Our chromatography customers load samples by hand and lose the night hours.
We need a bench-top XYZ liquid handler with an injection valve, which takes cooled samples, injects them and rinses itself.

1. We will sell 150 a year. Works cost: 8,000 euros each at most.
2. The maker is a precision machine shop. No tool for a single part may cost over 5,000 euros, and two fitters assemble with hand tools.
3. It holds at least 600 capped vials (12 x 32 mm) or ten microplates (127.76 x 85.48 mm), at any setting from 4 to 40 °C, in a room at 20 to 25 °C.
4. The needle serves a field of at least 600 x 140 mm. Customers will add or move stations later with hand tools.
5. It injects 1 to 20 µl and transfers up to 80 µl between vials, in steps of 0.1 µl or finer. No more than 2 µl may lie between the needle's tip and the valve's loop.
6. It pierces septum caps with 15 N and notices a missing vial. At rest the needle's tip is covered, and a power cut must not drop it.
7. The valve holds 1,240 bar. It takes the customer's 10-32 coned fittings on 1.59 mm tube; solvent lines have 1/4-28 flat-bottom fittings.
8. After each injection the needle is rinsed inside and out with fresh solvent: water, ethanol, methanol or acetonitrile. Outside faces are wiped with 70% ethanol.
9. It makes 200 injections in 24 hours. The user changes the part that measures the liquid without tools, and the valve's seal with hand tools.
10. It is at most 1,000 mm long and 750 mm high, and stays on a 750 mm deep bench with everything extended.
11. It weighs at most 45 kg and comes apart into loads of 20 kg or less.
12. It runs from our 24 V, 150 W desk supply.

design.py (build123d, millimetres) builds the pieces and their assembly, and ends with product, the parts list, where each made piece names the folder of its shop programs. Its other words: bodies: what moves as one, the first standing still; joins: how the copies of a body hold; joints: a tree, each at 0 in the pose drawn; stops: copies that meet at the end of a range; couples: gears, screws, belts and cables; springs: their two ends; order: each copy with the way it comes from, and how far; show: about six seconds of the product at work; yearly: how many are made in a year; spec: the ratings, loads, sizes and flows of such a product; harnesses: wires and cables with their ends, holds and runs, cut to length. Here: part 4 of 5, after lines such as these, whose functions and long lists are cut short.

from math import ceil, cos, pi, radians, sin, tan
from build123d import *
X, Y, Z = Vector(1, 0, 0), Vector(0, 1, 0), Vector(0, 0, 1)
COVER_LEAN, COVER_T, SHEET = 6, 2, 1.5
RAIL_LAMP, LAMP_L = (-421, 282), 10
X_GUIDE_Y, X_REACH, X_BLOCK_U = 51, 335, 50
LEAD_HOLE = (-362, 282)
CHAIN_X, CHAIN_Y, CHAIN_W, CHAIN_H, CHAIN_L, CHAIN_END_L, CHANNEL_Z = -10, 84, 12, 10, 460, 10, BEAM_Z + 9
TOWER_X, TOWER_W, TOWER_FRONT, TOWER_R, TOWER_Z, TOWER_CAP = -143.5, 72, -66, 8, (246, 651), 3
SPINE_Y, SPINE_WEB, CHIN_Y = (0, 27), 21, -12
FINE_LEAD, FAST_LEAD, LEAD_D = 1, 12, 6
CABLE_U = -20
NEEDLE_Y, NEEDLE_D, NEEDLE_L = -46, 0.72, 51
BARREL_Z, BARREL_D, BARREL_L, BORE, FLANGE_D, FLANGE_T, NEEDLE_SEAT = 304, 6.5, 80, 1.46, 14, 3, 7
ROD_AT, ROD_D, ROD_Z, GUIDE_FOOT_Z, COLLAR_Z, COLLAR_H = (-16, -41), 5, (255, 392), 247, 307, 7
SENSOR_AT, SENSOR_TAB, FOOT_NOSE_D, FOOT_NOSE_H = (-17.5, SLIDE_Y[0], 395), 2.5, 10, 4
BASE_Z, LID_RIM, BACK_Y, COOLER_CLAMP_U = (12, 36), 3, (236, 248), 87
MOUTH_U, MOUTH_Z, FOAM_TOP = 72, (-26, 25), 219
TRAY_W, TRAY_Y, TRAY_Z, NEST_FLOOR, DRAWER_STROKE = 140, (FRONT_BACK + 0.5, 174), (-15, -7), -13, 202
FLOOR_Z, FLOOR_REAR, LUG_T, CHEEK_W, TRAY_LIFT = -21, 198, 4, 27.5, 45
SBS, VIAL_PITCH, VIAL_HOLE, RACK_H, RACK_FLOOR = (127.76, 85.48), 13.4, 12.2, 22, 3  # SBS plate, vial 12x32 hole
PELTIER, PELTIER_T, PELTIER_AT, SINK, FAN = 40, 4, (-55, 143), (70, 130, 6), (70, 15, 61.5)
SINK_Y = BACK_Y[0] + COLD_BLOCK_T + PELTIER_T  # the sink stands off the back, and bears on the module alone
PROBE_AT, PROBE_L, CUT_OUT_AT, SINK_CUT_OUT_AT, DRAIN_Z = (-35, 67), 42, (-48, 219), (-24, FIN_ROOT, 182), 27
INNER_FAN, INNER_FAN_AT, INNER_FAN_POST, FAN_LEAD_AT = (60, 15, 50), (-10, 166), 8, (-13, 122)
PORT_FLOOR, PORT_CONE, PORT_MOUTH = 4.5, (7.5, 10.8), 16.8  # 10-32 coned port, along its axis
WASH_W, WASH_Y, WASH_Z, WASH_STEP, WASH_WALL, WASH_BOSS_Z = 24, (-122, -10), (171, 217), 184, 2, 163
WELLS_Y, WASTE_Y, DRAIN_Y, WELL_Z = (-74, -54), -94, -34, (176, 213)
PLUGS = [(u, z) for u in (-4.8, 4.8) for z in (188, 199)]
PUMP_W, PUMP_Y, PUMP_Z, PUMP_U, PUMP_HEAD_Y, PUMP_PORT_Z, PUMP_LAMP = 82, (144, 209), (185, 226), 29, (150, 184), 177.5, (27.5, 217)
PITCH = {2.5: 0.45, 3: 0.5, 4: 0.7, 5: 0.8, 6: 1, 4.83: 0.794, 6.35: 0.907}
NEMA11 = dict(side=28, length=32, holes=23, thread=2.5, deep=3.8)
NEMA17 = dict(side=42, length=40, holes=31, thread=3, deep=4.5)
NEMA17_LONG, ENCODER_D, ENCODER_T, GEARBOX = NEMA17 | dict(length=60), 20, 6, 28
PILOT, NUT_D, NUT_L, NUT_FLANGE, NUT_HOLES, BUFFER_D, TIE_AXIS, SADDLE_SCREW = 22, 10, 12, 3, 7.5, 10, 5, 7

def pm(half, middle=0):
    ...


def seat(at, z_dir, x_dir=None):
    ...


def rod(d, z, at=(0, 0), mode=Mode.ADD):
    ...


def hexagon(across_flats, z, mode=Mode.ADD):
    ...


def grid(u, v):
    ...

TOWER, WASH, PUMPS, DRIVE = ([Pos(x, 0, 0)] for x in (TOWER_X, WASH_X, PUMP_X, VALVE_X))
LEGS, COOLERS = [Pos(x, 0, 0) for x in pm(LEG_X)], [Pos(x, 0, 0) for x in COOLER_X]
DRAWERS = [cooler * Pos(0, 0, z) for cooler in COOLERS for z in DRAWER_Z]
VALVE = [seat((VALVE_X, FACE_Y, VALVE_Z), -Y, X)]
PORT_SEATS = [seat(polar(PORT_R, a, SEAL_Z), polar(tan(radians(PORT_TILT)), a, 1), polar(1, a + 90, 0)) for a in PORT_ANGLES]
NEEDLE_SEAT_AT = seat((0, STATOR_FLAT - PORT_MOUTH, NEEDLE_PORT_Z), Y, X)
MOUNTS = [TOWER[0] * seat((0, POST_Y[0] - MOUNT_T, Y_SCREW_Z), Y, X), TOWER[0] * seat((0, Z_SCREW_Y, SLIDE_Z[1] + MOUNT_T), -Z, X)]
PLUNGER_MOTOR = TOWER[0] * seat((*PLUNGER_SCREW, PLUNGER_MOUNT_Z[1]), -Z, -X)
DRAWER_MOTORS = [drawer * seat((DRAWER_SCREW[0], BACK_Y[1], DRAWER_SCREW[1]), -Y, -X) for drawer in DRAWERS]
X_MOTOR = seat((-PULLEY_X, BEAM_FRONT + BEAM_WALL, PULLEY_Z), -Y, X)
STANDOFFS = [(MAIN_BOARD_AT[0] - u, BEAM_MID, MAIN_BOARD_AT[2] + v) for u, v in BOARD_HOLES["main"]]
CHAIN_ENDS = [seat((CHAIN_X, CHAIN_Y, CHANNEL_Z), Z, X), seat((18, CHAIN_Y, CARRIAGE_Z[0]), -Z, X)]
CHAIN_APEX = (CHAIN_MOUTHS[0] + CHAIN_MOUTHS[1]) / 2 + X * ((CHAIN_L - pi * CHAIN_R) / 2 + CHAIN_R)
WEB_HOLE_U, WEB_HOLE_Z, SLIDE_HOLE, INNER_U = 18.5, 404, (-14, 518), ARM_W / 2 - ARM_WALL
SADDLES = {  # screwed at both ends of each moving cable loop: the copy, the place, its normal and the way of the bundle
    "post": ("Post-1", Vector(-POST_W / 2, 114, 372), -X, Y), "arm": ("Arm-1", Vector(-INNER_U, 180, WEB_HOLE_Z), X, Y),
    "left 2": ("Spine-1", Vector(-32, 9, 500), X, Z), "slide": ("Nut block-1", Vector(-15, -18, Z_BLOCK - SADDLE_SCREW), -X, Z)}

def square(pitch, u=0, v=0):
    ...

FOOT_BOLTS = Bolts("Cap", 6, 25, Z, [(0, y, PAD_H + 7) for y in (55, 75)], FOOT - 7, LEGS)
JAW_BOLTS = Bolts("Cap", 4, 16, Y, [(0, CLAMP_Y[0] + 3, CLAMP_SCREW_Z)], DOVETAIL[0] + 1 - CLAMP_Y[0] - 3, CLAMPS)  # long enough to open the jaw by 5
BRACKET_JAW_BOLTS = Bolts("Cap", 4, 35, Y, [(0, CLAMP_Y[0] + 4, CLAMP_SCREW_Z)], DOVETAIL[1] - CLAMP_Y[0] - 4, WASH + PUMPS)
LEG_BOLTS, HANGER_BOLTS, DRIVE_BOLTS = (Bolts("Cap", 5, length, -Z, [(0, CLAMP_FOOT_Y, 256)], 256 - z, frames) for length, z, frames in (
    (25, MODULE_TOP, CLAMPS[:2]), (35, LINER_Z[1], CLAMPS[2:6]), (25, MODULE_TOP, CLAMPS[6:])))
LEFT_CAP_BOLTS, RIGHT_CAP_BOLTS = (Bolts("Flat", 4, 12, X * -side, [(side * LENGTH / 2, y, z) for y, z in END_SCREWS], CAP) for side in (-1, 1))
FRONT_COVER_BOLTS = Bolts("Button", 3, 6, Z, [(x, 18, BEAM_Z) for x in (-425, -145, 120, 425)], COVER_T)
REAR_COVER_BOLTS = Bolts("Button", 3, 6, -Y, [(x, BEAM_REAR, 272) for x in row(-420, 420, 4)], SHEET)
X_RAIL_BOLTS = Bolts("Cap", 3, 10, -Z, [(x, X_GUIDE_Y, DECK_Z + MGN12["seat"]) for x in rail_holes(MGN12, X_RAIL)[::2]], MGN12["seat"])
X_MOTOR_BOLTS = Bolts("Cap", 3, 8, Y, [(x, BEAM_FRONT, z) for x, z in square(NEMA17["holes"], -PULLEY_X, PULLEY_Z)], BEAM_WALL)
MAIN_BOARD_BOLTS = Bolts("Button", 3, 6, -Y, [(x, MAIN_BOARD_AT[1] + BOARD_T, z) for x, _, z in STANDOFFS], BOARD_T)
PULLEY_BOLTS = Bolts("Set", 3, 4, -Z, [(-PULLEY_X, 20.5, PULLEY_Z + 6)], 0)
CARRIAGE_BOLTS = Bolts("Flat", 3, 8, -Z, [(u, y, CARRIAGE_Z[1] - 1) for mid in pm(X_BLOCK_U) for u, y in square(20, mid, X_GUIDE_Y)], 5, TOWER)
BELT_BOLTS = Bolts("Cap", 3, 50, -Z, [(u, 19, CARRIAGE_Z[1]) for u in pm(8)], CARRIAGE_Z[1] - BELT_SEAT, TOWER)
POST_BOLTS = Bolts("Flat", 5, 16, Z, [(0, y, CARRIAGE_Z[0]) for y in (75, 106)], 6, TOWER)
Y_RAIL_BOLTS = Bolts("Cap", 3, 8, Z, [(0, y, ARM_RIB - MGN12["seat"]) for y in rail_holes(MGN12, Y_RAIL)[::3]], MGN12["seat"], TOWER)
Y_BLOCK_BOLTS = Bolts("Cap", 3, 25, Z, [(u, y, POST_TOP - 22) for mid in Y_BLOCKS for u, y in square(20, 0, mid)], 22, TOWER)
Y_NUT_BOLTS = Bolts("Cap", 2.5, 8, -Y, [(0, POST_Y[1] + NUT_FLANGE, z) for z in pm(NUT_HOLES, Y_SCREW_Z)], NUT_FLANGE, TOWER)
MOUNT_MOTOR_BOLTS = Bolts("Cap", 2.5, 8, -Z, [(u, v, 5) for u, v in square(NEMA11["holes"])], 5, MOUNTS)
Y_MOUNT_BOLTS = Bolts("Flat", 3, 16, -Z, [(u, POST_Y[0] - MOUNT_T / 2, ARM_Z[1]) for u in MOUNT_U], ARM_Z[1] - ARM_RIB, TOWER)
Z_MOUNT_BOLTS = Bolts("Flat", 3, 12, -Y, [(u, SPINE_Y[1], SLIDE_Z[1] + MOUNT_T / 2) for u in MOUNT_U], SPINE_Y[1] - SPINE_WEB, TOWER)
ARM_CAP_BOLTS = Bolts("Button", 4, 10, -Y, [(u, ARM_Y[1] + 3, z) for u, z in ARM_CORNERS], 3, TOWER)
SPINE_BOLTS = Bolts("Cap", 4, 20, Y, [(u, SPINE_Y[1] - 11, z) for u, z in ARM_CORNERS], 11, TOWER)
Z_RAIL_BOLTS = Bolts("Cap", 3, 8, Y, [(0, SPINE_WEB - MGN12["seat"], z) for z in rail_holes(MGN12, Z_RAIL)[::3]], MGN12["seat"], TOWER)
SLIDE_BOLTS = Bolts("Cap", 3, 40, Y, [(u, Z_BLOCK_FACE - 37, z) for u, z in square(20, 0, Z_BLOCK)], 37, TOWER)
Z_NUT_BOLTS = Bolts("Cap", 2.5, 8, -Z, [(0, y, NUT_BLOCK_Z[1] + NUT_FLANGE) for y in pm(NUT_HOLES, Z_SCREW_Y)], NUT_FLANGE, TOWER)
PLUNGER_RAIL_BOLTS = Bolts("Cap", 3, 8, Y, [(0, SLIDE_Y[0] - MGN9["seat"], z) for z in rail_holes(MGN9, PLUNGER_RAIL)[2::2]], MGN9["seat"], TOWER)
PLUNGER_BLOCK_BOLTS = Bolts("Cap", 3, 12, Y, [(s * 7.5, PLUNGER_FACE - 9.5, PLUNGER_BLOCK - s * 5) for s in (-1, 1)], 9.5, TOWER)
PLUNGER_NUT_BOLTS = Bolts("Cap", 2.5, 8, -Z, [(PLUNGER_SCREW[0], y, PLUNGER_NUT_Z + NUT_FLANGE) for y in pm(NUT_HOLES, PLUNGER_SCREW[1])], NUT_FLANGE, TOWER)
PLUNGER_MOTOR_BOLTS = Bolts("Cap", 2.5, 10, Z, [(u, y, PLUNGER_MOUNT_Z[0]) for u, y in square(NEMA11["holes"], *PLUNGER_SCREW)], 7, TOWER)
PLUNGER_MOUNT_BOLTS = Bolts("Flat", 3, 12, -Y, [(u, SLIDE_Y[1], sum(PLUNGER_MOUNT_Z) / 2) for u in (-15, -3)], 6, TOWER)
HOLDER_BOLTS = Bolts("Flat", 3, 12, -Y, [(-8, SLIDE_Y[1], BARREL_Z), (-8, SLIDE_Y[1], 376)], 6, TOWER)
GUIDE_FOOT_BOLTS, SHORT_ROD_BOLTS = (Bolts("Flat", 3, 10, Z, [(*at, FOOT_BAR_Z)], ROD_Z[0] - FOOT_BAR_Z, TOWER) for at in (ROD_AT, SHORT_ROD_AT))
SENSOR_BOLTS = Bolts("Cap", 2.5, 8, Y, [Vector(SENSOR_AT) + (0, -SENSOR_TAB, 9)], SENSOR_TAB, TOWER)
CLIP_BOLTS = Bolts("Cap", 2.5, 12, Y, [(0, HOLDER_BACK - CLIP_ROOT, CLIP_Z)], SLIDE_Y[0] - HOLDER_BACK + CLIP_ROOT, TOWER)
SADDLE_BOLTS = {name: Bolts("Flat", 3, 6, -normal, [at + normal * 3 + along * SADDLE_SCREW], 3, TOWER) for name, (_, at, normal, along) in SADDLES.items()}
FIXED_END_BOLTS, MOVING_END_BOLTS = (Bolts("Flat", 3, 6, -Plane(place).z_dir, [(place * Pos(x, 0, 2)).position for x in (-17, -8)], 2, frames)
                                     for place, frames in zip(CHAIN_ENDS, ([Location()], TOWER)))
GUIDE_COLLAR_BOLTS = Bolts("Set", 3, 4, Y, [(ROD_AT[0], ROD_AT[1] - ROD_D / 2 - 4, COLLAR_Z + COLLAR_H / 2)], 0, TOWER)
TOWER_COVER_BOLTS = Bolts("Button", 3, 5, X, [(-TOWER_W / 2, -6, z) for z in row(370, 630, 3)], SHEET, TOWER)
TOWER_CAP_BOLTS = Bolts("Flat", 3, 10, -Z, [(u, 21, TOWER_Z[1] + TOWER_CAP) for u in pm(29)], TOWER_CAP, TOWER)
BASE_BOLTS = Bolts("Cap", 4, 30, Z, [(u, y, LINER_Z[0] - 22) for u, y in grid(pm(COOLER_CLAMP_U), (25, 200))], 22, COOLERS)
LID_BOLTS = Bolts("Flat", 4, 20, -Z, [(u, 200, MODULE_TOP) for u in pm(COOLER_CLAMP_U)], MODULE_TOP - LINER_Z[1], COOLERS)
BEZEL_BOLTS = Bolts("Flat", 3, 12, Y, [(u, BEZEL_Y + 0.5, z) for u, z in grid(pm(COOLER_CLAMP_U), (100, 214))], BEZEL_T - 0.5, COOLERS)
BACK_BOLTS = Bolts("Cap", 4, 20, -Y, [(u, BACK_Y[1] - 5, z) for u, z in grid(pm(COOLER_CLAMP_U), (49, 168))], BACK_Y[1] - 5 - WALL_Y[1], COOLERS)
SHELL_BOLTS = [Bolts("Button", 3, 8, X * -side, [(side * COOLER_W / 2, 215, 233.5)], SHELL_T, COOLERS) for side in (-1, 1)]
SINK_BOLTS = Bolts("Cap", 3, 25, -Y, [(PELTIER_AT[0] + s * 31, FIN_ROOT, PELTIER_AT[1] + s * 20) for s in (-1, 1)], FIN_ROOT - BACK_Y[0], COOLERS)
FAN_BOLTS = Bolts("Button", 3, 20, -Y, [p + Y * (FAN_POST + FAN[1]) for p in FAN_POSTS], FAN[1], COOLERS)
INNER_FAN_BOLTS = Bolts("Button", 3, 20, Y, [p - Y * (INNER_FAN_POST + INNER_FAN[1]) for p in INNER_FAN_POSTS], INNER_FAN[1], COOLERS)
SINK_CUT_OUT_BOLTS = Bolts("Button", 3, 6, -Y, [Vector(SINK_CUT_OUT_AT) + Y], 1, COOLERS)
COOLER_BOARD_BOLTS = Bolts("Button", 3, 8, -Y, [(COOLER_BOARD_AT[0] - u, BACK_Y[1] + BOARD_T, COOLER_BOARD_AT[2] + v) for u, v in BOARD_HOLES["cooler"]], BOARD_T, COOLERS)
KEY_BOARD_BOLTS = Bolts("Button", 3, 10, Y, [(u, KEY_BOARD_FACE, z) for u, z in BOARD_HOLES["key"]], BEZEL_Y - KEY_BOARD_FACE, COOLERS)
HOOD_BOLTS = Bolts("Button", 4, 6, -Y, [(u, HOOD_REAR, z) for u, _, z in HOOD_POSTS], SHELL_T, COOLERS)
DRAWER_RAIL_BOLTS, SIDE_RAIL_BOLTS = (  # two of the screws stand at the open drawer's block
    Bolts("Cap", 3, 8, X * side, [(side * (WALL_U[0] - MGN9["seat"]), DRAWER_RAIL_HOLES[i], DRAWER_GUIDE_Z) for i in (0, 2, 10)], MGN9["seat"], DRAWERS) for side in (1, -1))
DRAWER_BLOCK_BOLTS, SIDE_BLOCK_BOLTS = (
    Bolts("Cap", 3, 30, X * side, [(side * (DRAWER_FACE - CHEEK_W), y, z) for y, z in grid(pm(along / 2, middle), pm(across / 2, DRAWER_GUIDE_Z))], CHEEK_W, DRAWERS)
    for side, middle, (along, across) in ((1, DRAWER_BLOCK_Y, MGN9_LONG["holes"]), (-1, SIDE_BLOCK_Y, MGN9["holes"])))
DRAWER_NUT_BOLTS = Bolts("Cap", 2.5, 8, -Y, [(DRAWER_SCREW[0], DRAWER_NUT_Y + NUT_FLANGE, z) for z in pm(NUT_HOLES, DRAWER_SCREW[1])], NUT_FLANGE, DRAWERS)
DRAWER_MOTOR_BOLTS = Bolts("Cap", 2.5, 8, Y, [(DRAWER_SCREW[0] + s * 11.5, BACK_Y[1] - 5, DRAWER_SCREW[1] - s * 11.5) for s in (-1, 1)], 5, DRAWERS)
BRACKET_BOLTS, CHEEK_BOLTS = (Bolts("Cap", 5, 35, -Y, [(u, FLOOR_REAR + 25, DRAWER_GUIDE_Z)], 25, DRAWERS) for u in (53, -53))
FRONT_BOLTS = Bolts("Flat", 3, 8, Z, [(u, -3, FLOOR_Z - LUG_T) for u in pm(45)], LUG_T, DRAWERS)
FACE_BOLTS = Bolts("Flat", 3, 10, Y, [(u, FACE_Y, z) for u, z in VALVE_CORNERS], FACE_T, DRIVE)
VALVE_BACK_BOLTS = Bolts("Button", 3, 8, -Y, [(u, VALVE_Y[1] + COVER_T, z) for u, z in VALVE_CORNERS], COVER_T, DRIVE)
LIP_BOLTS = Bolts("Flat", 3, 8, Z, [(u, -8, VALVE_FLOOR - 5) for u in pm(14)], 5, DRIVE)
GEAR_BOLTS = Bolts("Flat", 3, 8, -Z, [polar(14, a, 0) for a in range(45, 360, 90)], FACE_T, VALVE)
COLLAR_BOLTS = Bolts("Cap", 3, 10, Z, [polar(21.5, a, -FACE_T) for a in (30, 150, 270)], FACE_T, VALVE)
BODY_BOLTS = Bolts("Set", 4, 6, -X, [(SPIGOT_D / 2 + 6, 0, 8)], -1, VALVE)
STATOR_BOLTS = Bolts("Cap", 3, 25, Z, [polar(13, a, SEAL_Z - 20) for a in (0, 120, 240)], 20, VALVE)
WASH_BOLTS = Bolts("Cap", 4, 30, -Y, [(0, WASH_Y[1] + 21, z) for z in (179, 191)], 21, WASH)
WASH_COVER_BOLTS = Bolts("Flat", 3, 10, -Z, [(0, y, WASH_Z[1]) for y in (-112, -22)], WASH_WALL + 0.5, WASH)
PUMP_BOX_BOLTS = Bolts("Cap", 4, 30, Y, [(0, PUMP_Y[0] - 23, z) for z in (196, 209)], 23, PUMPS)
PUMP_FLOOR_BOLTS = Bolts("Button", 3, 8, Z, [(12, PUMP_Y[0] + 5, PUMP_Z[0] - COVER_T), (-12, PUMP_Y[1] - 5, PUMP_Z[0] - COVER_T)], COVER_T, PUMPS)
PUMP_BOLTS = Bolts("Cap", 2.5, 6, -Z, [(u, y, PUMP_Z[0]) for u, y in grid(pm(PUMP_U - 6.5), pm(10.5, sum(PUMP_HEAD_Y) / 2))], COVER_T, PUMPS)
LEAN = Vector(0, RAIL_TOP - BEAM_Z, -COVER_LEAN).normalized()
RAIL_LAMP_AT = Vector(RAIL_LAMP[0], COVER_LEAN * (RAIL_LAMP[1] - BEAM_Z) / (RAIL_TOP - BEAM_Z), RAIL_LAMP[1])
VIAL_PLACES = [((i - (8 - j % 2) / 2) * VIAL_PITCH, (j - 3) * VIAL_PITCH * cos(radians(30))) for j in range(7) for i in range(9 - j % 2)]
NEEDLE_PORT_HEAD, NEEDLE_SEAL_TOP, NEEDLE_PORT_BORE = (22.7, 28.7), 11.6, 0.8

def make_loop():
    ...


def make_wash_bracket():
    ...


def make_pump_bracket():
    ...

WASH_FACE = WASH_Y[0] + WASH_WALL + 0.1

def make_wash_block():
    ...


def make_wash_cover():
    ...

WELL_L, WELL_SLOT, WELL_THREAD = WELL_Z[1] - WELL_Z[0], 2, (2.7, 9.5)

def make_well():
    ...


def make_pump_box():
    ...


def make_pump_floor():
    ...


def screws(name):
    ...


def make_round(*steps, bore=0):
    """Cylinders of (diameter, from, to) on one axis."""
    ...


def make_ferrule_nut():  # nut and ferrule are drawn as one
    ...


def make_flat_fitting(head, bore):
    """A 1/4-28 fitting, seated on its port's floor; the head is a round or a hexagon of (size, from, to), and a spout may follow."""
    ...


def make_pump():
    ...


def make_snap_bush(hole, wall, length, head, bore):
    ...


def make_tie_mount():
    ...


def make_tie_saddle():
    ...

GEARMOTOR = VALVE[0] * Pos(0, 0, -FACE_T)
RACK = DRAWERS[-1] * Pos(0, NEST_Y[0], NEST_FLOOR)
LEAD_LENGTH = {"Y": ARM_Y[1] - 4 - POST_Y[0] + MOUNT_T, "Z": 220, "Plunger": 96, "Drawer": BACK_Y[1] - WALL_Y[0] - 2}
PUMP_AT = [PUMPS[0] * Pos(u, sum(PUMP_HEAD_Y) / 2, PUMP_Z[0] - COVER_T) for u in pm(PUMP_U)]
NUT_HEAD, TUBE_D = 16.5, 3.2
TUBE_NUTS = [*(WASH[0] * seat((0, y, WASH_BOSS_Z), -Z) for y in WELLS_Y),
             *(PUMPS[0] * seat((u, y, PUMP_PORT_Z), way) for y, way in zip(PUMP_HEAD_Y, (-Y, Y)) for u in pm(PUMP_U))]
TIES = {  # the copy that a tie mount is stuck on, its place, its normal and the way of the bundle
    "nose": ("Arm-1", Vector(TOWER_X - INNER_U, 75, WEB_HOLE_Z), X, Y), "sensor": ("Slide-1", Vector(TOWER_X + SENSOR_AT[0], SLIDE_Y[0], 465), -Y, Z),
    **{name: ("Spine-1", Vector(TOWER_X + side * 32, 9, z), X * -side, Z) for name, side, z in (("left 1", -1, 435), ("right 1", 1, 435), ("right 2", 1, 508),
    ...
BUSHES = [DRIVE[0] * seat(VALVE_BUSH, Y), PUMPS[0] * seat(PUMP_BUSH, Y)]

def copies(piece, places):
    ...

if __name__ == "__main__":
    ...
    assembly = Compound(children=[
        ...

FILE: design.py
        *copies(make_ferrule_nut(), [VALVE[0] * place for place in PORT_SEATS[:4]]),  # Ferrule nut
        VALVE[0] * PORT_SEATS[4] * make_ferrule_nut(),  # Column nut-1
        VALVE[0] * make_loop(),  # Sample loop-1
        WASH[0] * make_wash_bracket(),  # Wash bracket-1
        WASH[0] * make_wash_block(),  # Wash block-1
        WASH[0] * make_wash_cover(),  # Wash cover-1
        *copies(make_well(), [WASH[0] * Pos(0, y, WELL_Z[0]) for y in WELLS_Y]),  # Well
        *copies(make_flat_fitting((hexagon, 7, 3, 8, 0), 0), [WASH[0] * seat((u, WASH_FACE, z), -Y, Z) for u, z in PLUGS]),  # Port plug
        *copies(make_flat_fitting((rod, 10, 2, NUT_HEAD, 0), 1.6), TUBE_NUTS),  # Tube nut
        *copies(make_flat_fitting((hexagon, 8, 2, 6, 10), 2.5), [*(c * seat((0, BACK_Y[1], DRAIN_Z), Y) for c in COOLERS),
                                                                 WASH[0] * seat((0, DRAIN_Y, WASH_Z[0]), -Z)]),  # Drain barb
        PUMPS[0] * make_pump_bracket(),  # Pump bracket-1
        PUMPS[0] * make_pump_box(),  # Pump box-1
        PUMPS[0] * make_pump_floor(),  # Pump floor-1
        *copies(make_pump(), PUMP_AT),  # Pump
        PUMPS[0] * seat((PUMP_LAMP[0], PUMP_Y[0], PUMP_LAMP[1]), -Y) * make_round((3.9, -LAMP_L, 0), (5, 0, 1)),  # Pump lamp-1
        *copies(make_tie_mount(), [seat(*place) for _, *place in TIES.values()]),  # Tie mount
        *copies(make_tie_saddle(), [TOWER[0] * seat(*place) for _, *place in SADDLES.values()]),  # Tie saddle
        *copies(make_snap_bush(10, COVER_T, 9, 13, 3.6), BUSHES),  # Cable bush
        *copies(make_snap_bush(9, SPINE_Y[1] - SPINE_WEB, 8.5, 9.8, 7), [TOWER[0] * seat((u, SPINE_WEB, WEB_HOLE_Z), -Y) for u in pm(WEB_HOLE_U)]),  # Grommet
        *screws("Button screw M3x5"),  # Button screw M3x5
        *screws("Button screw M3x6"),  # Button screw M3x6
        *screws("Button screw M3x8"),  # Button screw M3x8
        *screws("Button screw M3x10"),  # Button screw M3x10
        *screws("Button screw M3x20"),  # Button screw M3x20
        *screws("Button screw M4x6"),  # Button screw M4x6
        *screws("Button screw M4x10"),  # Button screw M4x10
        *screws("Cap screw M2.5x6"),  # Cap screw M2.5x6
        *screws("Cap screw M2.5x8"),  # Cap screw M2.5x8
        *screws("Cap screw M2.5x10"),  # Cap screw M2.5x10
        *screws("Cap screw M2.5x12"),  # Cap screw M2.5x12
        *screws("Cap screw M3x8"),  # Cap screw M3x8
        *screws("Cap screw M3x10"),  # Cap screw M3x10
        *screws("Cap screw M3x12"),  # Cap screw M3x12
        *screws("Cap screw M3x25"),  # Cap screw M3x25
        *screws("Cap screw M3x30"),  # Cap screw M3x30
        *screws("Cap screw M3x40"),  # Cap screw M3x40
        *screws("Cap screw M3x50"),  # Cap screw M3x50
        *screws("Cap screw M4x16"),  # Cap screw M4x16
        *screws("Cap screw M4x20"),  # Cap screw M4x20
        *screws("Cap screw M4x30"),  # Cap screw M4x30
        *screws("Cap screw M4x35"),  # Cap screw M4x35
        *screws("Cap screw M5x25"),  # Cap screw M5x25
        *screws("Cap screw M5x35"),  # Cap screw M5x35
        *screws("Cap screw M6x25"),  # Cap screw M6x25
        *screws("Flat screw M3x6"),  # Flat screw M3x6
        *screws("Flat screw M3x8"),  # Flat screw M3x8
        *screws("Flat screw M3x10"),  # Flat screw M3x10
        *screws("Flat screw M3x12"),  # Flat screw M3x12
        *screws("Flat screw M3x16"),  # Flat screw M3x16
        *screws("Flat screw M4x12"),  # Flat screw M4x12
        *screws("Flat screw M4x20"),  # Flat screw M4x20
        *screws("Flat screw M5x16"),  # Flat screw M5x16
        *screws("Set screw M3x4"),  # Set screw M3x4
        *screws("Set screw M4x6"),  # Set screw M4x6
    ])


# ---- The product
def made(material, finish, *names, **more):
    return {name: {"folder": name.lower().replace(" ", "_"), "material": material, "finish": finish, **more} for name in names}


def bought(what, finish, grams, *names, material="steel C45", **more):
    return {name: {"bought": what, "finish": finish, "material": material, "grams": grams, **more} for name in names}


def thread(male, d, start, end, pitch=None):
    return {"male": male, "d": d, "pitch": pitch or PITCH[d], "from": tuple(start), "to": tuple(end)}


def on_axis(male, d, start, end, pitch=None):
    return [thread(male, d, (0, 0, start), (0, 0, end), pitch)]


def guide(axis, size, span, grams):
    length, top, steel = span[1] - span[0], size["block"][2], "stainless steel 440C"
    what = f"linear guide {size['name']} {length:.0f} mm, stainless ({axis})"
    holes = [thread(False, 3, (u, v, top), (u, v, top - size["deep"])) for u, v in grid(*(pm(pitch / 2) for pitch in size["holes"]))]
    return (bought(what, "stainless steel", round(grams * length), f"{axis} rail", material=steel)
            | bought(what, "stainless steel", round(1.8 * grams * size["block"][0]), f"{axis} block", material=steel, threads=holes))


def motor_threads(size, points, deep=NEMA17["deep"]):
    return [thread(False, size, (u, v, 0), (u, v, -deep)) for u, v in points]


def screw_motor(axis, lead):
    length = LEAD_LENGTH[axis]
    what = f"stepper motor NEMA 11 with PWM angle encoder, 24 V 0.7 A 4 W, 60 N mm, with lead screw 6 x {lead} x {length}"
    return (bought(what, "blackened steel", 110, f"{axis} motor", threads=motor_threads(2.5, square(NEMA11["holes"]), NEMA11["deep"]))
            | bought(what, "stainless steel", round(0.2 * length), f"{axis} screw", material="stainless steel 303",
                     threads=on_axis(True, LEAD_D, 2.2, length, min(lead, 2))))


def n(name, *numbers):
    return [f"{name}-{i}" for i in numbers or (1,)]


def ones(*names):
    return [f"{name}-1" for name in names]


def put(names, way=Z, travel=20):
    return {"put": [names] if isinstance(names, str) else names, "from": way, "travel": travel}


def group(name, steps, way, travel):
    return [{"group": name, "steps": steps}, put("@" + name, way, travel)]


def mounts(*hosts):
    return [f"Tie mount-{i}" for i, (host, *_) in enumerate(TIES.values(), 1) if host in hosts]


def saddle(name):
    """A saddle and its screw."""
    return n("Tie saddle", list(SADDLES).index(name) + 1) + SADDLE_BOLTS[name].names()


def saddle_steps(name):
    return [put(saddle(name)[0], SADDLES[name][2], 8), SADDLE_BOLTS[name].step()]


def clamp_steps(numbers, bolts, *frames):
    return [put(n("Clamp", *numbers)), bolts.step(*frames), put(n("Clamp jaw", *numbers), -Y), JAW_BOLTS.step(*(i - 1 for i in numbers))]


def leg_steps(k):
    return [put(n("Leg", k + 1)), put(n("Foot", k + 1), -Z), FOOT_BOLTS.step(k), put(n("Pad", 2 * k + 1, 2 * k + 2), -Z), *clamp_steps([k + 1], LEG_BOLTS, k)]


def cooler_steps(k):
    def own(name):
        return f"{name}-{k + 1}"

    levels, right, left = range(3 * k + 1, 3 * k + 4), 2 * k + 1, 2 * k + 2
    right_wall, left_wall, drawers, back = [put(n("Cold wall", right))], [put(n("Cold wall", left))], [], [put(own("Cooler back")), put(own("Back foam"), -Y)]
    for i in levels:
        right_wall += [put(n("Drawer rail", i) + n("Drawer block", i), -X), DRAWER_RAIL_BOLTS.step(i - 1) | {"aside": {f"Drawer block-{i}": Y * -50}},
                       *group(f"bracket {i}", [put(n("Drawer bracket", i)), put(n("Fast nut", i) + n("Catch magnet", i), Y), DRAWER_NUT_BOLTS.step(i - 1)], -X, 20),
                       DRAWER_BLOCK_BOLTS.step(i - 1)]
        left_wall += [put(n("Side rail", i) + n("Side block", i), X), SIDE_RAIL_BOLTS.step(i - 1) | {"aside": {f"Side block-{i}": Y * -50}},
                      put(n("Drawer cheek", i), X), SIDE_BLOCK_BOLTS.step(i - 1)]
        drawers += [*group(f"drawer {i}", [put(n("Drawer floor", i)), put(n("Tray pin", 2 * i - 1, 2 * i)), put(n("Drawer front", i), -Z, 60), FRONT_BOLTS.step(i - 1),
                                           put(n("Tray", i), Z, TRAY_LIFT)], -Y, 230), BRACKET_BOLTS.step(i - 1), CHEEK_BOLTS.step(i - 1)]
        back += [put(n("Drawer motor", i) + n("Drawer screw", i), Y, 260), DRAWER_MOTOR_BOLTS.step(i - 1)]
    keys = [put(own("Key board")), *(put(n("Key switch", i) + n("Key stem", i), -Y) for i in levels)]
    plate = [put(own("Cold plate")), put(n("Catch magnet", *(len(DRAWERS) + i for i in levels)) + n("Inner fan post", right, left), -Y), put(own("Inner fan"), -Y),
             INNER_FAN_BOLTS.step(k)]
    return [put(own("Cooler base")), put(own("Drain barb"), Y), put(n("Foam slab", right), -Z), *group(f"right wall {k + 1}", right_wall, Z, 20),
            *group(f"left wall {k + 1}", left_wall, Z, 20), BASE_BOLTS.step(k), put(own("Bezel"), -Y), BEZEL_BOLTS.step(k), *group(f"keys {k + 1}", keys, Z, 220),
            put(n("Board spacer", *levels), X), KEY_BOARD_BOLTS.step(k), put(own("Gasket"), -Y), *drawers,
            *group(f"cold plate {k + 1}", plate, Y, 40), *group(f"back {k + 1}", back, Y, 260), BACK_BOLTS.step(k), put([own("Thermistor"), own("Thermal cut-out")], Y, 45),
            put(own("Cold block"), Y), put(own("Peltier module"), Y), put(own("Heat sink"), Y), SINK_BOLTS.step(k), put(own("Sink cut-out"), Y, 35), SINK_CUT_OUT_BOLTS.step(k),
            put(n("Fan post", right, left), Y, 35), put(own("Fan"), Y), FAN_BOLTS.step(k),
            put(own("Cooler board"), Y), COOLER_BOARD_BOLTS.step(k), put(n("Hood post", right, left), Y), put(n("Foam", right), X), put(n("Foam", left), -X),
            *group(f"lid {k + 1}", [put(own("Cooler lid")), put(n("Foam slab", left), -Z)], Z, 20), LID_BOLTS.step(k), put(mounts(own("Cooler lid")) + n("Hanger pad", right, left)),
            put(own("Cooler shell"), -Y, 270), *(bolts.step(k) for bolts in SHELL_BOLTS), put(own("Light key"), -Y),
            *clamp_steps([right + 2, left + 2], HANGER_BOLTS, 2 * k, 2 * k + 1)]

ARM_STEPS = [
    put("Arm-1"), put(mounts("Arm-1"), -Y, 170), *saddle_steps("arm"), put(ones("Y rail") + n("Y block", 1, 2), -Z, 70), put("Buffer-3", -Z, 70),
    Y_RAIL_BOLTS.step() | {"aside": {"Y block-1": Y * 28, "Y block-2": Y * 57}},
    *group("post", [put("Post-1"), *saddle_steps("post"), put("Fast nut-7", Y), Y_NUT_BOLTS.step()], -Z, 70), Y_BLOCK_BOLTS.step(),
    *group("Y drive", [put("Motor mount-1"), put(ones("Y motor", "Y screw"), -Y, 280), MOUNT_MOTOR_BOLTS.step(0)], -Y, 310), Y_MOUNT_BOLTS.step(),
    put("Carriage-1", -Z), POST_BOLTS.step(), put("Chain end-2", -Z), MOVING_END_BOLTS.step(), put("Arm cap-1", Y), ARM_CAP_BOLTS.step()]
SLIDE_STEPS = [
    put("Slide-1"), put(ones("Plunger rail", "Plunger block"), -Y), PLUNGER_RAIL_BOLTS.step(), put(ones("Vial sensor") + mounts("Slide-1"), -Y), SENSOR_BOLTS.step(),
    *group("holder", [put("Syringe holder-1"), put(n("Thread insert", 1, 2), -Y), put("Guide collar-1", -Y), put("Guide spring-1", -Y), put("Guide rod-1", -Z, 150),
                      GUIDE_COLLAR_BOLTS.step()], -Y, 20), HOLDER_BOLTS.step(), put("Barrel clip-1", -Y), CLIP_BOLTS.step(),
    *group("syringe", [put("Barrel-1"), put("Needle-1", -Z), put("Plunger-1", Z, 80)], -Y, 20), put("Syringe keeper-1", -Y), put(n("Thumb screw", 1, 2), -Y),
    *group("guide foot", [put("Guide foot-1"), put("Short rod-1"), SHORT_ROD_BOLTS.step()], -Z, 70), GUIDE_FOOT_BOLTS.step(),
    *group("plunger holder", [put("Plunger holder-1"), put("Fine nut-2"), PLUNGER_NUT_BOLTS.step()], Z, 230), PLUNGER_BLOCK_BOLTS.step(), put("Thumb screw-3", -Y),
    *group("plunger drive", [put("Plunger mount-1"), put(ones("Plunger motor", "Plunger screw"), Z, 110), PLUNGER_MOTOR_BOLTS.step()], Z, 220),
    PLUNGER_MOUNT_BOLTS.step()]
TOWER_STEPS = [
    put("Spine-1", -Y, 100), SPINE_BOLTS.step(), put(mounts("Spine-1"), Z, 230), *saddle_steps("left 2"), put(n("Grommet", 1, 2), -Y, 40),
    put(ones("Z rail", "Z block"), -Y, 60), Z_RAIL_BOLTS.step() | {"aside": {"Z block-1": Z * -13}}, put("Buffer-4", -Y, 60),
    *group("nut block", [put("Nut block-1"), *saddle_steps("slide"), put("Fine nut-1"), Z_NUT_BOLTS.step()], -Y, 40),
    *group("slide", SLIDE_STEPS, -Y, 40), SLIDE_BOLTS.step(),
    *group("Z drive", [put("Motor mount-2"), put(ones("Z motor", "Z screw"), Z, 230), MOUNT_MOTOR_BOLTS.step(1)], Z, 270), Z_MOUNT_BOLTS.step()]
VALVE_HEAD_STEPS = [
    put("Valve body-1"), *(put(name, -Y, 35) for name in ones("Valve bush", "Disc springs", "Thrust bearing")),
    *group("rotor", [put("Valve shaft-1"), put(n("Drive pin", 1, 2, 3), -Y), put("Rotor seal-1", -Y)], -Y, 35), put("Stop pin-1", -Z),
    put(n("Stator pin", 1, 2), -Y), put("Stator-1", -Y), STATOR_BOLTS.step()]
VALVE_STEPS = [
    put("Valve box-1"), put("Drip lip-1", -Z), LIP_BOLTS.step(),
    *group("face", [put("Face plate-1"), put("Valve collar-1", -Y), COLLAR_BOLTS.step(), put(ones("Valve motor", "Valve spindle"), Y), GEAR_BOLTS.step()], -Y, 90),
    FACE_BOLTS.step(), put("Valve tag-1"), put("Key pin-1", -X), *group("valve head", VALVE_HEAD_STEPS, -Y, 30), BODY_BOLTS.step(),
    put("Needle seal-1"), put("Needle port-1"),
    *(put(name, Plane(VALVE[0] * place).z_dir) for name, place in zip(n("Ferrule nut", 1, 2, 3, 4) + ["Column nut-1"], PORT_SEATS)),
    {"put": ["Sample loop-1"], "in_place": "threaded"},  # its ends are sprung apart and pushed through the slack nuts, which are then tightened
    *clamp_steps([7, 8], DRIVE_BOLTS)]
WASH_STEPS = [
    put("Wash block-1"), put(n("Well", 1, 2), Z, 45), put("Wash cover-1", Z, 40), WASH_COVER_BOLTS.step(), put(n("Port plug", 1, 2, 3, 4), -Y),
    put(n("Tube nut", 1, 2) + n("Drain barb", 3), -Z), put("Wash bracket-1", Y), WASH_BOLTS.step(), put("Bracket jaw-1", Y), BRACKET_JAW_BOLTS.step(0)]
PUMP_STEPS = [
    put("Pump box-1"), put("Pump lamp-1", -Y), put("Cable bush-2", Y), put("Pump bracket-1", -Y), PUMP_BOX_BOLTS.step(),
    *group("pumps", [put("Pump floor-1"), put(n("Pump", 1, 2), -Z, 30), PUMP_BOLTS.step(), put(n("Tube nut", 3, 4), -Y), put(n("Tube nut", 5, 6), Y)], -Z, 40),
    PUMP_FLOOR_BOLTS.step(), put("Bracket jaw-2", Y), BRACKET_JAW_BOLTS.step(1)]
ORDER = [
    put("Beam-1"), put("Chain end-1", Z, 70), FIXED_END_BOLTS.step(), put(ones("X rail") + n("X block", 1, 2)), put(X_RAIL_BOLTS.names()[1::2]),
    put(X_RAIL_BOLTS.names()[::2]) | {"aside": dict.fromkeys(n("X block", 1, 2), X * 50)}, put(n("Buffer", 1, 2)),
    put(ones("X motor", "X shaft"), -X, 70), X_MOTOR_BOLTS.step(),
    put("Pulley-1", -Y), PULLEY_BOLTS.step(), put(ones("Idler", "Idler stud"), -Y), {"put": ["Belt-1"], "in_place": "wound"},
    put(n("Standoff", *range(1, len(STANDOFFS) + 1)), Y, 50), put("Main board-1", Y), MAIN_BOARD_BOLTS.step(),
    *group("arm", ARM_STEPS, Z, 20), CARRIAGE_BOLTS.step(), put("Energy chain-1", X, 10), put("Belt clamp-1", -Y), put("Belt keeper-1", -Y), BELT_BOLTS.step(),
    *group("front", [put("Front cover-1"), put("Status lamp-1", -LEAN)], -Y, 30), FRONT_COVER_BOLTS.step(), *TOWER_STEPS,
    *group("cover", [put("Tower cover-1"), put(n("Shield seat", 1, 2) + n("Cover hook", 1, 2), Y, 70)], -Y, 80), TOWER_COVER_BOLTS.step(), put("Tower cap-1"), TOWER_CAP_BOLTS.step(),
    *group("shield", [put("Shield-1"), put(n("Magnet", 1, 2, 3, 4), -Y)], -Y, 20), put("Rear cover-1", Y, 30), REAR_COVER_BOLTS.step(), put(mounts("Rear cover-1"), Y),
    *group("cooler 1", cooler_steps(0), -X, 320), *group("cooler 2", cooler_steps(1), X, 620), *group("wash station", WASH_STEPS, X, 290),
    *group("pump unit", PUMP_STEPS, X, 290), *group("valve", VALVE_STEPS, X, 170), *group("left leg", leg_steps(0), -X, 60), *group("right leg", leg_steps(1), X, 60),
    put("Left cap-1", -X), LEFT_CAP_BOLTS.step(), put("Right cap-1", X), RIGHT_CAP_BOLTS.step(),
    put("Valve back-1", Y), VALVE_BACK_BOLTS.step(), put("Cable bush-1", Y), put(n("Hood", 1, 2), Y, 60), HOOD_BOLTS.step()]
LOADED = next(step for step in next(g for g in ORDER if g.get("group") == "cooler 2")["steps"] if step.get("group") == "drawer 6")
LOADED["steps"] += [put("Microplate-1"), put("Rack-1"), put("Vial-1", Z, 25)]


def bolted(*joints):
    return [name for bolts in joints for name in bolts.names()]


def slide(name, on, moves, at, axis, stroke, **more):
    return {"name": name, "type": "slide", "on": on, "moves": moves, "at": at, "axis": axis, "range": stroke if isinstance(stroke, list) else [0, stroke], **more}


def hinge(name, on, place, axis, **more):
    return {"name": name, "type": "hinge", "on": on, "moves": name, "at": place.position, "axis": axis, **more}


def in_tower(u, y, z):
    return (TOWER_X + u, y, z)


LIGHT, DARK, GREY, BRIGHT, BEIGE = "#d9d9d9", "#3f4042", "#9a9cab paint", "aluminium", "#dcc4a2 plastic"
X_RANGE, BELT_RATIO = [-X_REACH - TOWER_X, X_REACH - TOWER_X], 40 / 360
X_MOTOR_NAME = "stepper motor NEMA 17 with PWM angle encoder, 24 V 1.2 A 6 W, 400 N mm"
VALVE_MOTOR_NAME = "stepper gearmotor NEMA 17 x 60 with PWM angle encoder, 5 to 1, 24 V 1.7 A 10 W, 3000 N mm"  # driven at 1.35 A
FITTING_THREAD = on_axis(True, 6.35, -5.5, 2)
PORT_THREADS = [thread(False, 4.83, *((place * Pos(0, 0, s)).position for s in (PORT_MOUTH, PORT_CONE[1] + 1))) for place in (*PORT_SEATS, NEEDLE_SEAT_AT)]
EACH_DRAWER = range(1, len(DRAWERS) + 1)
VIAL_AT = (RACK * Pos(*VIAL_PLACES[21], RACK_FLOOR)).position
PORT_TOP = (VALVE[0] * NEEDLE_SEAT_AT * Pos(0, 0, NEEDLE_PORT_HEAD[1])).position
TAKEN_OUT = {"comes_out": True, "lifts_off": True, "after": {"drawer motor 6": DRAWER_STROKE * 360 / FAST_LEAD}}
SAMPLE_Y = -110  # where the needle meets the vial in its open drawer


def go_to(x, y, drawer):
    return [{"move": {"X motor": (x - TOWER_X) / BELT_RATIO, "Y motor": (NEEDLE_Y - y) * 360 / FAST_LEAD, "drawer motor 6": drawer * 360 / FAST_LEAD}, "seconds": 1.2}]


def dip(top, depth, plunger, *then):
    """The guide lands on a top, the needle goes on to a depth, the plunger moves, and the head comes back."""
    land, on = GUIDE_FOOT_Z - top, depth + BARREL_Z - NEEDLE_L - GUIDE_FOOT_Z
    up, landed, down = ({"move": {"Z motor": z * 360 / FINE_LEAD, "needle guide": max(0, z - land)}, "seconds": 0.3} for z in (0, land, land + on))
    return [landed, down, {"move": {"plunger motor": plunger * 360 / FINE_LEAD}, "seconds": 0.6}, *then, landed, up]


def act(name, joint, start, finish, grip, at, hold, by, curve):
    return {"act": name, "joint": joint, "from": start, "to": finish, "grip": grip, "at": at, "hold": hold, "by": by, "curve": curve, "source": "worked"}


# ---- Wiring
def ties(*names, beside=Vector(), **more):
    return {name: {"tie": f"Tie mount-{i}", "at": at + normal * TIE_AXIS + beside, "along": along, **more}
            for i, (name, (_, at, normal, along)) in enumerate(TIES.items(), 1) if name in names}


def saddles(*names, **more):
    return {name: {"tie": saddle(name)[0], "at": in_tower(*(at + normal * (TIE_AXIS + 0.5))), "along": along, **more}
            for name, (_, at, normal, along) in SADDLES.items() if name in names}


def chain_end(i, place):
    return {"tie": f"Chain end-{i}", "at": (place * Pos(0, 0, CHAIN_H / 2)).position, "along": X}


def bush(i):
    return {"bush": {"by": f"Cable bush-{i}", "at": BUSHES[i - 1].position - Y * 2, "along": Y}}


def plug(board, ref, **more):
    return {"board": board, "ref": ref, **more}


def end(copy, by, place, at, out, across=Y):
    """A wire's end on a unit; at, out and across are in the unit's own frame."""
    frame = Plane(place * seat(at, out, across))
    return {"on": copy, "by": by, "at": frame.origin, "out": frame.z_dir, "row": frame.x_dir}


def motor_end(copy, place, size=NEMA11, by="JST PH 7", back=0, **more):
    return end(copy, by, place, (size["side"] / 2 + 4, 0, 4 - back - size["length"]), X) | more


def wires(nets, start, first, finish, size, amps, colours=("red", "blue", "green", "black")):
    return [[net, f"{start}.{first + i}", f"{finish}.{i + 1}", f"{size} {colour}", amps] for i, (net, colour) in enumerate(zip(nets, colours))]


def coil_wires(motor, start, first, size, amps):
    return wires([f"{motor}_{pin}" for pin in ("A1", "A2", "B1", "B2")], start, first, motor, size, amps)


def motor_wires(motor, start, size, amps):
    """Four coil wires, and three for the encoder."""
    return coil_wires(motor, start, 1, size, amps) + [[net, f"{start}.{pin}", f"{motor}.{pin}", f"{size} {colour}", 0.02] for pin, net, colour in (
        (5, "+3V3", "orange"), (6, "GND", "grey"), (7, f"{motor}_ANGLE", "white"))]


def cooler_harnesses(k):
    place, board, (sink_u, sink_z) = COOLERS[k - 1], f"Cooler board-{k}", PELTIER_AT

    def at(*points):
        return [(place * Pos(p)).position for p in points]

    def link(name, ref, far, unit, way, cores, after=board, **more):
        return {"name": f"Cooler {k} {name}", "after": after, "ends": {"board": plug(board, ref, keyed="label"), far: unit},
                "runs": [{"via": ["board", *way, far], "cover": "twisted"}], "wires": cores, **more}

    motor_ways = ([32, *at((44, 272, 90))], [52, *at((42, 272, 125))], [100, *at((34, 270, 150), (38, 278, 195))])
    key_way = [230, *at((40, 264, 212), (53, 253, 226), (55, 241, 226), (88, 239.5, 226), (96, 228, 224)), "tape", 135, *at((96, 0, 224), (92, -12, 222))]
    bus_way = [110, *at((19, 279, 210), (20, 258, 229), (20, 250, 246)), f"lid {k}", (125, 210)[k - 1], "main"]
    return [*(link(f"drawer {i}", f"J{i + 1}", f"D{i}", motor_end(f"Drawer motor-{3 * k - 3 + i}", DRAWER_MOTORS[3 * k - 4 + i]), way,
                   motor_wires(f"D{i}", "board", "AWG28", 0.7))
              for i, way in enumerate(motor_ways, 1)),
            {"name": f"Cooler {k} Peltier", "after": board,
             "ends": {"board": plug(board, "J5", keyed="label"),
                      "cell": end(f"Peltier module-{k}", "lead", place, (sink_u + PELTIER / 2, SINK_Y - 3, sink_z), X, Z),
                      "cut-out": end(f"Thermal cut-out-{k}", "solder", place, (CUT_OUT_AT[0], BACK_Y[0] + 10, CUT_OUT_AT[1]), Y, X),
                      "sink": end(f"Sink cut-out-{k}", "lead", place, Vector(SINK_CUT_OUT_AT) + (0, 4, 14), Y, Z)},
             "holds": {name: {"at": at((-13, 268, z))[0], "along": Z} for name, z in (("fork", 150), ("upper fork", 180))},
             "runs": [["board", 37, *at((-6, 274, 136), (-12, 270, 140)), "fork"], ["fork", 46, *at((-14, 262, sink_z), (-17, 247, sink_z)), "cell"],
                      ["fork", 31, "upper fork", 26, *at((-20, 269, 194)), "sink"], ["upper fork", 76, *at((-16, 272, 208), (-36, 270, 217)), "cut-out"]],
             "wires": [["PELTIER_A", "board.1", "sink.1", "AWG22 red", 1.9], ["PELTIER_LINK", "sink.2", "cut-out.1", "AWG22 red", 1.9],
                       ["PELTIER_CUT", "cut-out.2", "cell.1", "AWG22 red", 1.9], ["PELTIER_B", "board.2", "cell.2", "AWG22 black", 1.9]]},
            link("fan", "J6", "fan", end(f"Fan-{k}", "lead", place, (sink_u + FAN[0] / 2, 288, sink_z + 18), X, Z), [50, *at((-3, 280, 167))],
                 wires(("FAN_24V", "FAN"), "board", 1, "fan", "AWG26", 0.2, ("red", "black"))),
            {"name": f"Cooler {k} inner fan", "after": f"@back {k}",
             "ends": {"board": plug(board, "J9", keyed="label", fitted_in_place=True, after=board),
                      "fan": end(f"Inner fan-{k}", "lead", place, (FAN_LEAD_AT[0], 216, INNER_FAN_AT[1] - INNER_FAN[0] / 2), -Z, X)},
             "holds": {"seal": {"by": "glue", "on": f"Cooler back-{k}", "at": at((FAN_LEAD_AT[0], BACK_Y[1] + 1, FAN_LEAD_AT[1]))[0], "along": Y}},
             "runs": [{"via": ["fan", 45, "seal", 45, *at((-12, 268, 119), (-4, 270, 112)), "board"], "cover": "sleeve"}],
             "wires": wires(("FAN_24V", "FAN"), "board", 1, "fan", "AWG28", 0.05, ("red", "black"))},
            link("thermistor", "J7", "probe", end(f"Thermistor-{k}", "lead", place, (PROBE_AT[0], BACK_Y[1] + 8, PROBE_AT[1]), Y, X),
                 [75, *at((-4, 268, 80), (-12, 272, 62), (-28, 270, 62))],
                 wires(("NTC", "GND"), "board", 1, "probe", "AWG28", 0.01, ("white", "white"))),
            link("keys", "J8", "keys", plug(f"Key board-{k}", "J1"), key_way, wires(("+3V3", "GND", "KEY_SCL", "KEY_SDA"), "board", 1, "keys", "AWG28", 0.02),
                 f"Foam-{2 * k}",
                 holds={"tape": {"by": "tape", "on": f"Foam-{2 * k - 1}", "at": at((96, 110, FOAM_TOP + 1.2))[0], "along": Y}}),
            {"name": f"Cooler {k} bus", "after": "Right cap-1", "ends": {"board": plug(board, "J1"), "main": plug("Main board-1", f"J{k + 2}", keyed="label")},
             "holds": ties(f"lid {k}"),
             "runs": [{"via": ["board", *bus_way], "cover": "grey sleeve"}], "wires": wires((f"+24V>COOLER{k}_24V", "GND", "CANH", "CANL"), "board", 1, "main", "AWG22", 2.3)}]


def wash_tube(well, pump, length, *way):
    ends = {name: end(f"Tube nut-{i}", "fitting", TUBE_NUTS[i - 1], (0, 0, NUT_HEAD), Z, X) for name, i in (("well", well), ("pump", pump))}
    return {"name": f"Wash tube {well}", "ends": ends, "runs": [["well", length, *way, "pump"]],
            "cables": [{"kind": "clear FEP hose 3.2x1.6", "d": TUBE_D, "from": "well", "to": "pump"}]}


def suction_tube(nut):
    """It goes on to a solvent bottle behind the instrument."""
    inlet = end(f"Tube nut-{nut}", "fitting", TUBE_NUTS[nut - 1], (0, 0, NUT_HEAD), Z, X)
    return {"name": f"Suction tube {nut - 4}", "ends": {"pump": inlet, "bottle": {"by": "open", "at": inlet["at"] + Y * 60, "out": -Y}}, "runs": [["pump", 61, "bottle"]],
            "cables": [{"kind": "clear FEP hose 3.2x1.6", "d": TUBE_D, "from": "pump", "to": "bottle"}]}


SENSOR_SUPPLY = {("+3V3", "orange"): ("main.13", "Y.5", "Z.5", "P.5", "vial.1"), ("GND", "grey"): ("main.14", "Y.6", "Z.6", "P.6", "vial.2")}  # two daisy chains
HARNESSES = [
    {"name": "Head", "after": "@Z drive",
     "ends": {"main": plug("Main board-1", "J7"), "Y": motor_end("Y motor-1", MOUNTS[0] * Rot(0, 0, 90), after="@Y drive"),
              "Z": motor_end("Z motor-1", MOUNTS[1] * Rot(0, 0, 90), fitted_in_place=True), "P": motor_end("Plunger motor-1", PLUNGER_MOTOR, fitted_in_place=True),
              "vial": end("Vial sensor-1", "JST SH 3", TOWER[0], Vector(SENSOR_AT) + (0, -2, 14), Z, X) | {"fitted_in_place": True}},
     "holds": saddles("post", "arm", after="@Y drive") | ties("nose", after="@Y drive") | saddles("left 2", "slide") | ties("left 1", "right 1", "right 2", "right 3", "sensor")
     | {"floor": chain_end(1, CHAIN_ENDS[0]), "carriage": chain_end(2, TOWER[0] * CHAIN_ENDS[1]), "fork": {"at": in_tower(-19, -18, 545), "along": Z}},
     "runs": [["main", 78, "floor"], {"via": ["floor", CHAIN_L + 2 * CHAIN_END_L, CHAIN_APEX, "carriage"], "chain": True},
              {"via": ["carriage", 90, in_tower(-12, 87, 333), in_tower(CABLE_U, 92, 345), in_tower(CABLE_U, 100, 366), "post",
                       155, in_tower(-21, 190, 372), in_tower(-23, 208, 388), in_tower(-25, 195, 403), "arm", 106, "nose"], "cover": "braid"},
              ["nose", 85, in_tower(-22, 50, 385), in_tower(-15, 36, 364), "Y"],
              ["nose", 130, in_tower(-12, 45, 410), in_tower(12, 42, 410), in_tower(18.5, 30, WEB_HOLE_Z), in_tower(19, 17, WEB_HOLE_Z), "right 1", 73.5,
               "right 2", 72.5, "right 3", 115, in_tower(26, -10, 616), in_tower(18, -44, 634), in_tower(5, -48, 639), "Z"],
              ["nose", 100, in_tower(-18.5, 32, WEB_HOLE_Z), in_tower(-19, 17, WEB_HOLE_Z), "left 1", 66, "left 2"],
              {"via": ["left 2", 177, in_tower(-27, 9, 590), in_tower(-24, -4, 606), "slide"], "cover": "braid"},
              ["slide", 24, "fork", 64, in_tower(-16, -18, 528), in_tower(SLIDE_HOLE[0], -28, SLIDE_HOLE[1]), in_tower(-13, -41, 521), "P"],
              ["fork", 92, in_tower(-25, -22, 510), in_tower(-25, -33, 488), "sensor", 57, "vial"]],
     "wires": [*(wire for i, motor in enumerate("YZP") for wire in coil_wires(motor, "main", 4 * i + 1, "AWG28 flex", 0.7)),
               *([net, a, b, f"AWG28 flex {colour}", 0.08] for (net, colour), pins in SENSOR_SUPPLY.items() for a, b in zip(pins, pins[1:])),
               *([f"{motor}_ANGLE", f"main.{15 + i}", f"{motor}.7", "AWG28 flex white", 0.01] for i, motor in enumerate("YZP")),
               ["VIAL", "main.18", "vial.3", "AWG28 flex yellow", 0.01]]},
    {"name": "Rail", "after": "@front",
     "ends": {"main": plug("Main board-1", "J8", fitted_in_place=True), "X": motor_end("X motor-1", X_MOTOR, NEMA17, "lead"),
              "lamp": end("Status lamp-1", "lead", seat(RAIL_LAMP_AT, LEAN), (0, 0, LAMP_L), Z, X)},
     "holds": {"fork": {"at": (LEAD_HOLE[0], 66, LEAD_HOLE[1]), "along": Y}},
     "runs": [["main", 70, (-355, 98, 292), (LEAD_HOLE[0], 82, LEAD_HOLE[1]), "fork", 34, (-364, 58, 292), "X"],
              ["fork", 113, (LEAD_HOLE[0], 27, LEAD_HOLE[1]), (-372, 19, 279), (-412, 20, 279), "lamp"]],
     "wires": motor_wires("X", "main", "AWG26", 1.2) + wires(("LAMP", "GND"), "main", 8, "lamp", "AWG26", 0.01, ("yellow", "black"))},
    {"name": "Valve", "ends": {"main": plug("Main board-1", "J5", fitted_in_place=True), "V": motor_end("Valve motor-1", GEARMOTOR * Rot(0, 0, 90), NEMA17_LONG, "lead", GEARBOX)},
     "holds": ties("loom 2", "loom 3", "loom 4", "loom 5", beside=Z * 1.8) | bush(1),
     "runs": [{"via": ["main", 130, (-215, 132, 284), "loom 2", 142, "loom 3", 132, "loom 4", 132, "loom 5", 95, (305, 134, 262), (309, 136, 232), "bush"],
               "cover": "grey sleeve"},
              ["bush", 66, (318, 75, 227), "V"]],
     "wires": motor_wires("V", "main", "AWG26", 1.35)},
    {"name": "Pumps",
     "ends": {"main": plug("Main board-1", "J6", fitted_in_place=True),
              "lamp": end("Pump lamp-1", "lead", PUMPS[0], (PUMP_LAMP[0], PUMP_Y[0] + LAMP_L, PUMP_LAMP[1]), Y, X),
              **{f"pump {i}": end(f"Pump-{i}", "lead", place, (0, 0, 24), Z, X) for i, place in enumerate(PUMP_AT, 1)}},
     "holds": ties("loom 1", "loom 2", "loom 3", "loom 4", beside=Z * -1.8) | bush(2) | {"fork": {"at": BUSHES[1].position - Y * 17, "along": Y}},
     "runs": [{"via": ["main", 55, (-252, 134, 288), "loom 1", 102, "loom 2", 142, "loom 3", 132, "loom 4", 148, (168, 140, 270), (162, 200, 240),
                       (166, 224, 224), "bush"], "cover": "grey sleeve"},
              ["bush", 15, "fork", 34, (170, 175, 217), "pump 1"], ["fork", 74, (220, 176, 217), "pump 2"], ["fork", 74, (218, 168, 220), "lamp"]],
     "wires": [[net, f"main.{pin}", far, f"AWG26 {colour}", 0.2] for pin, (net, far, colour) in enumerate((
         ("PUMP_24V", "pump 1.1", "red"), ("PUMP1", "pump 1.2", "white"), ("PUMP_LAMP", "lamp.1", "yellow"),
         ("PUMP_24V", "pump 2.1", "red"), ("PUMP2", "pump 2.2", "white"), ("GND", "lamp.2", "black")), 1)]},
    # The 24 V supply of 150 W, with the mains switch
    {"name": "Supply", "ends": {"main": plug("Main board-1", "J1"), "desk supply": {"by": "open", "at": (-100, 350, 4), "out": -Y}},
     "holds": ties("cord"), "runs": [["main", 120, "cord", 345, (-100, 292, 246), (-100, 318, 210), (-100, 312, 50), "desk supply"]],
     "cables": [{"kind": "2x1.0 cable", "d": 5.5, "from": "main", "to": "desk supply", "cores": [["INLET", "1", "1", "red", 6], ["GND", "2", "2", "black", 6]]}]},
    *cooler_harnesses(1), *cooler_harnesses(2),
    wash_tube(1, 4, 245, (180, -40, 122.5), (207, 40, 145)), wash_tube(2, 3, 235, (179, -40, 111.5), (175.5, 20, 157)), suction_tube(5), suction_tube(6)]
product = {
    "name": "XYZ liquid handler with injection valve, 887 mm", "yearly": 150,
    "pieces": {
        **made("aluminium 6063-T6", f"{LIGHT} paint", "Beam", "Arm", "Spine"),
        **made("aluminium 5052-H32", f"{LIGHT} paint", "Front cover", "Rear cover", "Tower cover", "Arm cap"),
        **made("aluminium 6061-T6", f"{LIGHT} paint", "Left cap", "Right cap", "Tower cap", "Foot"),
        **made("aluminium 6063-T6", GREY, "Clamp", "Clamp jaw", "Bracket jaw"),
        **made("aluminium 6061-T6", GREY, "Wash bracket", "Pump bracket"),
        **made("aluminium 6061-T6", f"{DARK} paint", "Carriage", "Post"),
        **made("aluminium 6061-T6", BRIGHT, "Leg", "Belt clamp", "Belt keeper", "Motor mount", "Nut block", "Slide", "Plunger mount", "Plunger holder", "Guide collar",
               "Cold wall", "Cold plate", "Cold block", "Tray", "Drawer floor", "Drawer cheek", "Cover hook", "Rack", "Face plate", "Wash cover", "Pump box"),
        **made("aluminium 6063-T6", BRIGHT, "Heat sink", "Valve box", "Drawer bracket"),
        **made("aluminium 5052-H32", BRIGHT, "Valve back"), **made("aluminium 5052-H32", "black paint", "Pump floor"),
        **made("steel DC01", f"{LIGHT} paint", "Cooler shell"), **made("steel DC01", f"{DARK} paint", "Hood"), **made("steel DC01", "zinc steel", "Shield seat"),
        **made("PET", "#1c1c1e plastic", "Shield"), **made("acetal (POM)", "black plastic", "Syringe holder", "Syringe keeper", "Drip lip"),
        **made("ABS", "black plastic", "Bezel"), **made("phenolic laminate", "brown plastic", "Hanger pad"),
        **made("ABS", f"{LIGHT} paint", "Cooler lid", "Drawer front"), **made("PVC", f"{DARK} plastic", "Cooler base", "Cooler back"),
        **made("foam", "black foam", "Foam", "Foam slab", "Back foam", "Gasket"), **made("borosilicate glass 3.3", "clear", "Barrel"),
        **made("stainless steel 316", "stainless steel", "Guide rod", "Short rod", "Valve collar", "Valve body"), **made("stainless steel 17-4PH", "stainless steel", "Valve shaft"),
        **made("stainless steel 316", "blackened steel", "Stator", threads=PORT_THREADS),
        **made("stainless steel 316", "stainless steel", "Sample loop", flexible=True),
        **made("stainless steel 304", "stainless steel", "Guide spring"),
        **made("polyimide", "brown plastic", "Rotor seal"), **made("PTFE", "white plastic", "Needle seal"),
        **made("PEEK", BEIGE, "Guide foot"), **made("PEEK", BEIGE, "Needle port", threads=on_axis(True, 4.83, PORT_CONE[1] + 2.5, 20.5)),
        **made("PEEK", BEIGE, "Well", threads=on_axis(True, 6.35, *WELL_THREAD)),
        **made("PEEK", "#303032 plastic", "Wash block", threads=[thread(False, 6.35, (0, y, WASH_STEP), (0, y, WELL_Z[0] + 1.5)) for y in WELLS_Y]),
        **made("FR4", "green", "Main board", "Cooler board", "Key board"),
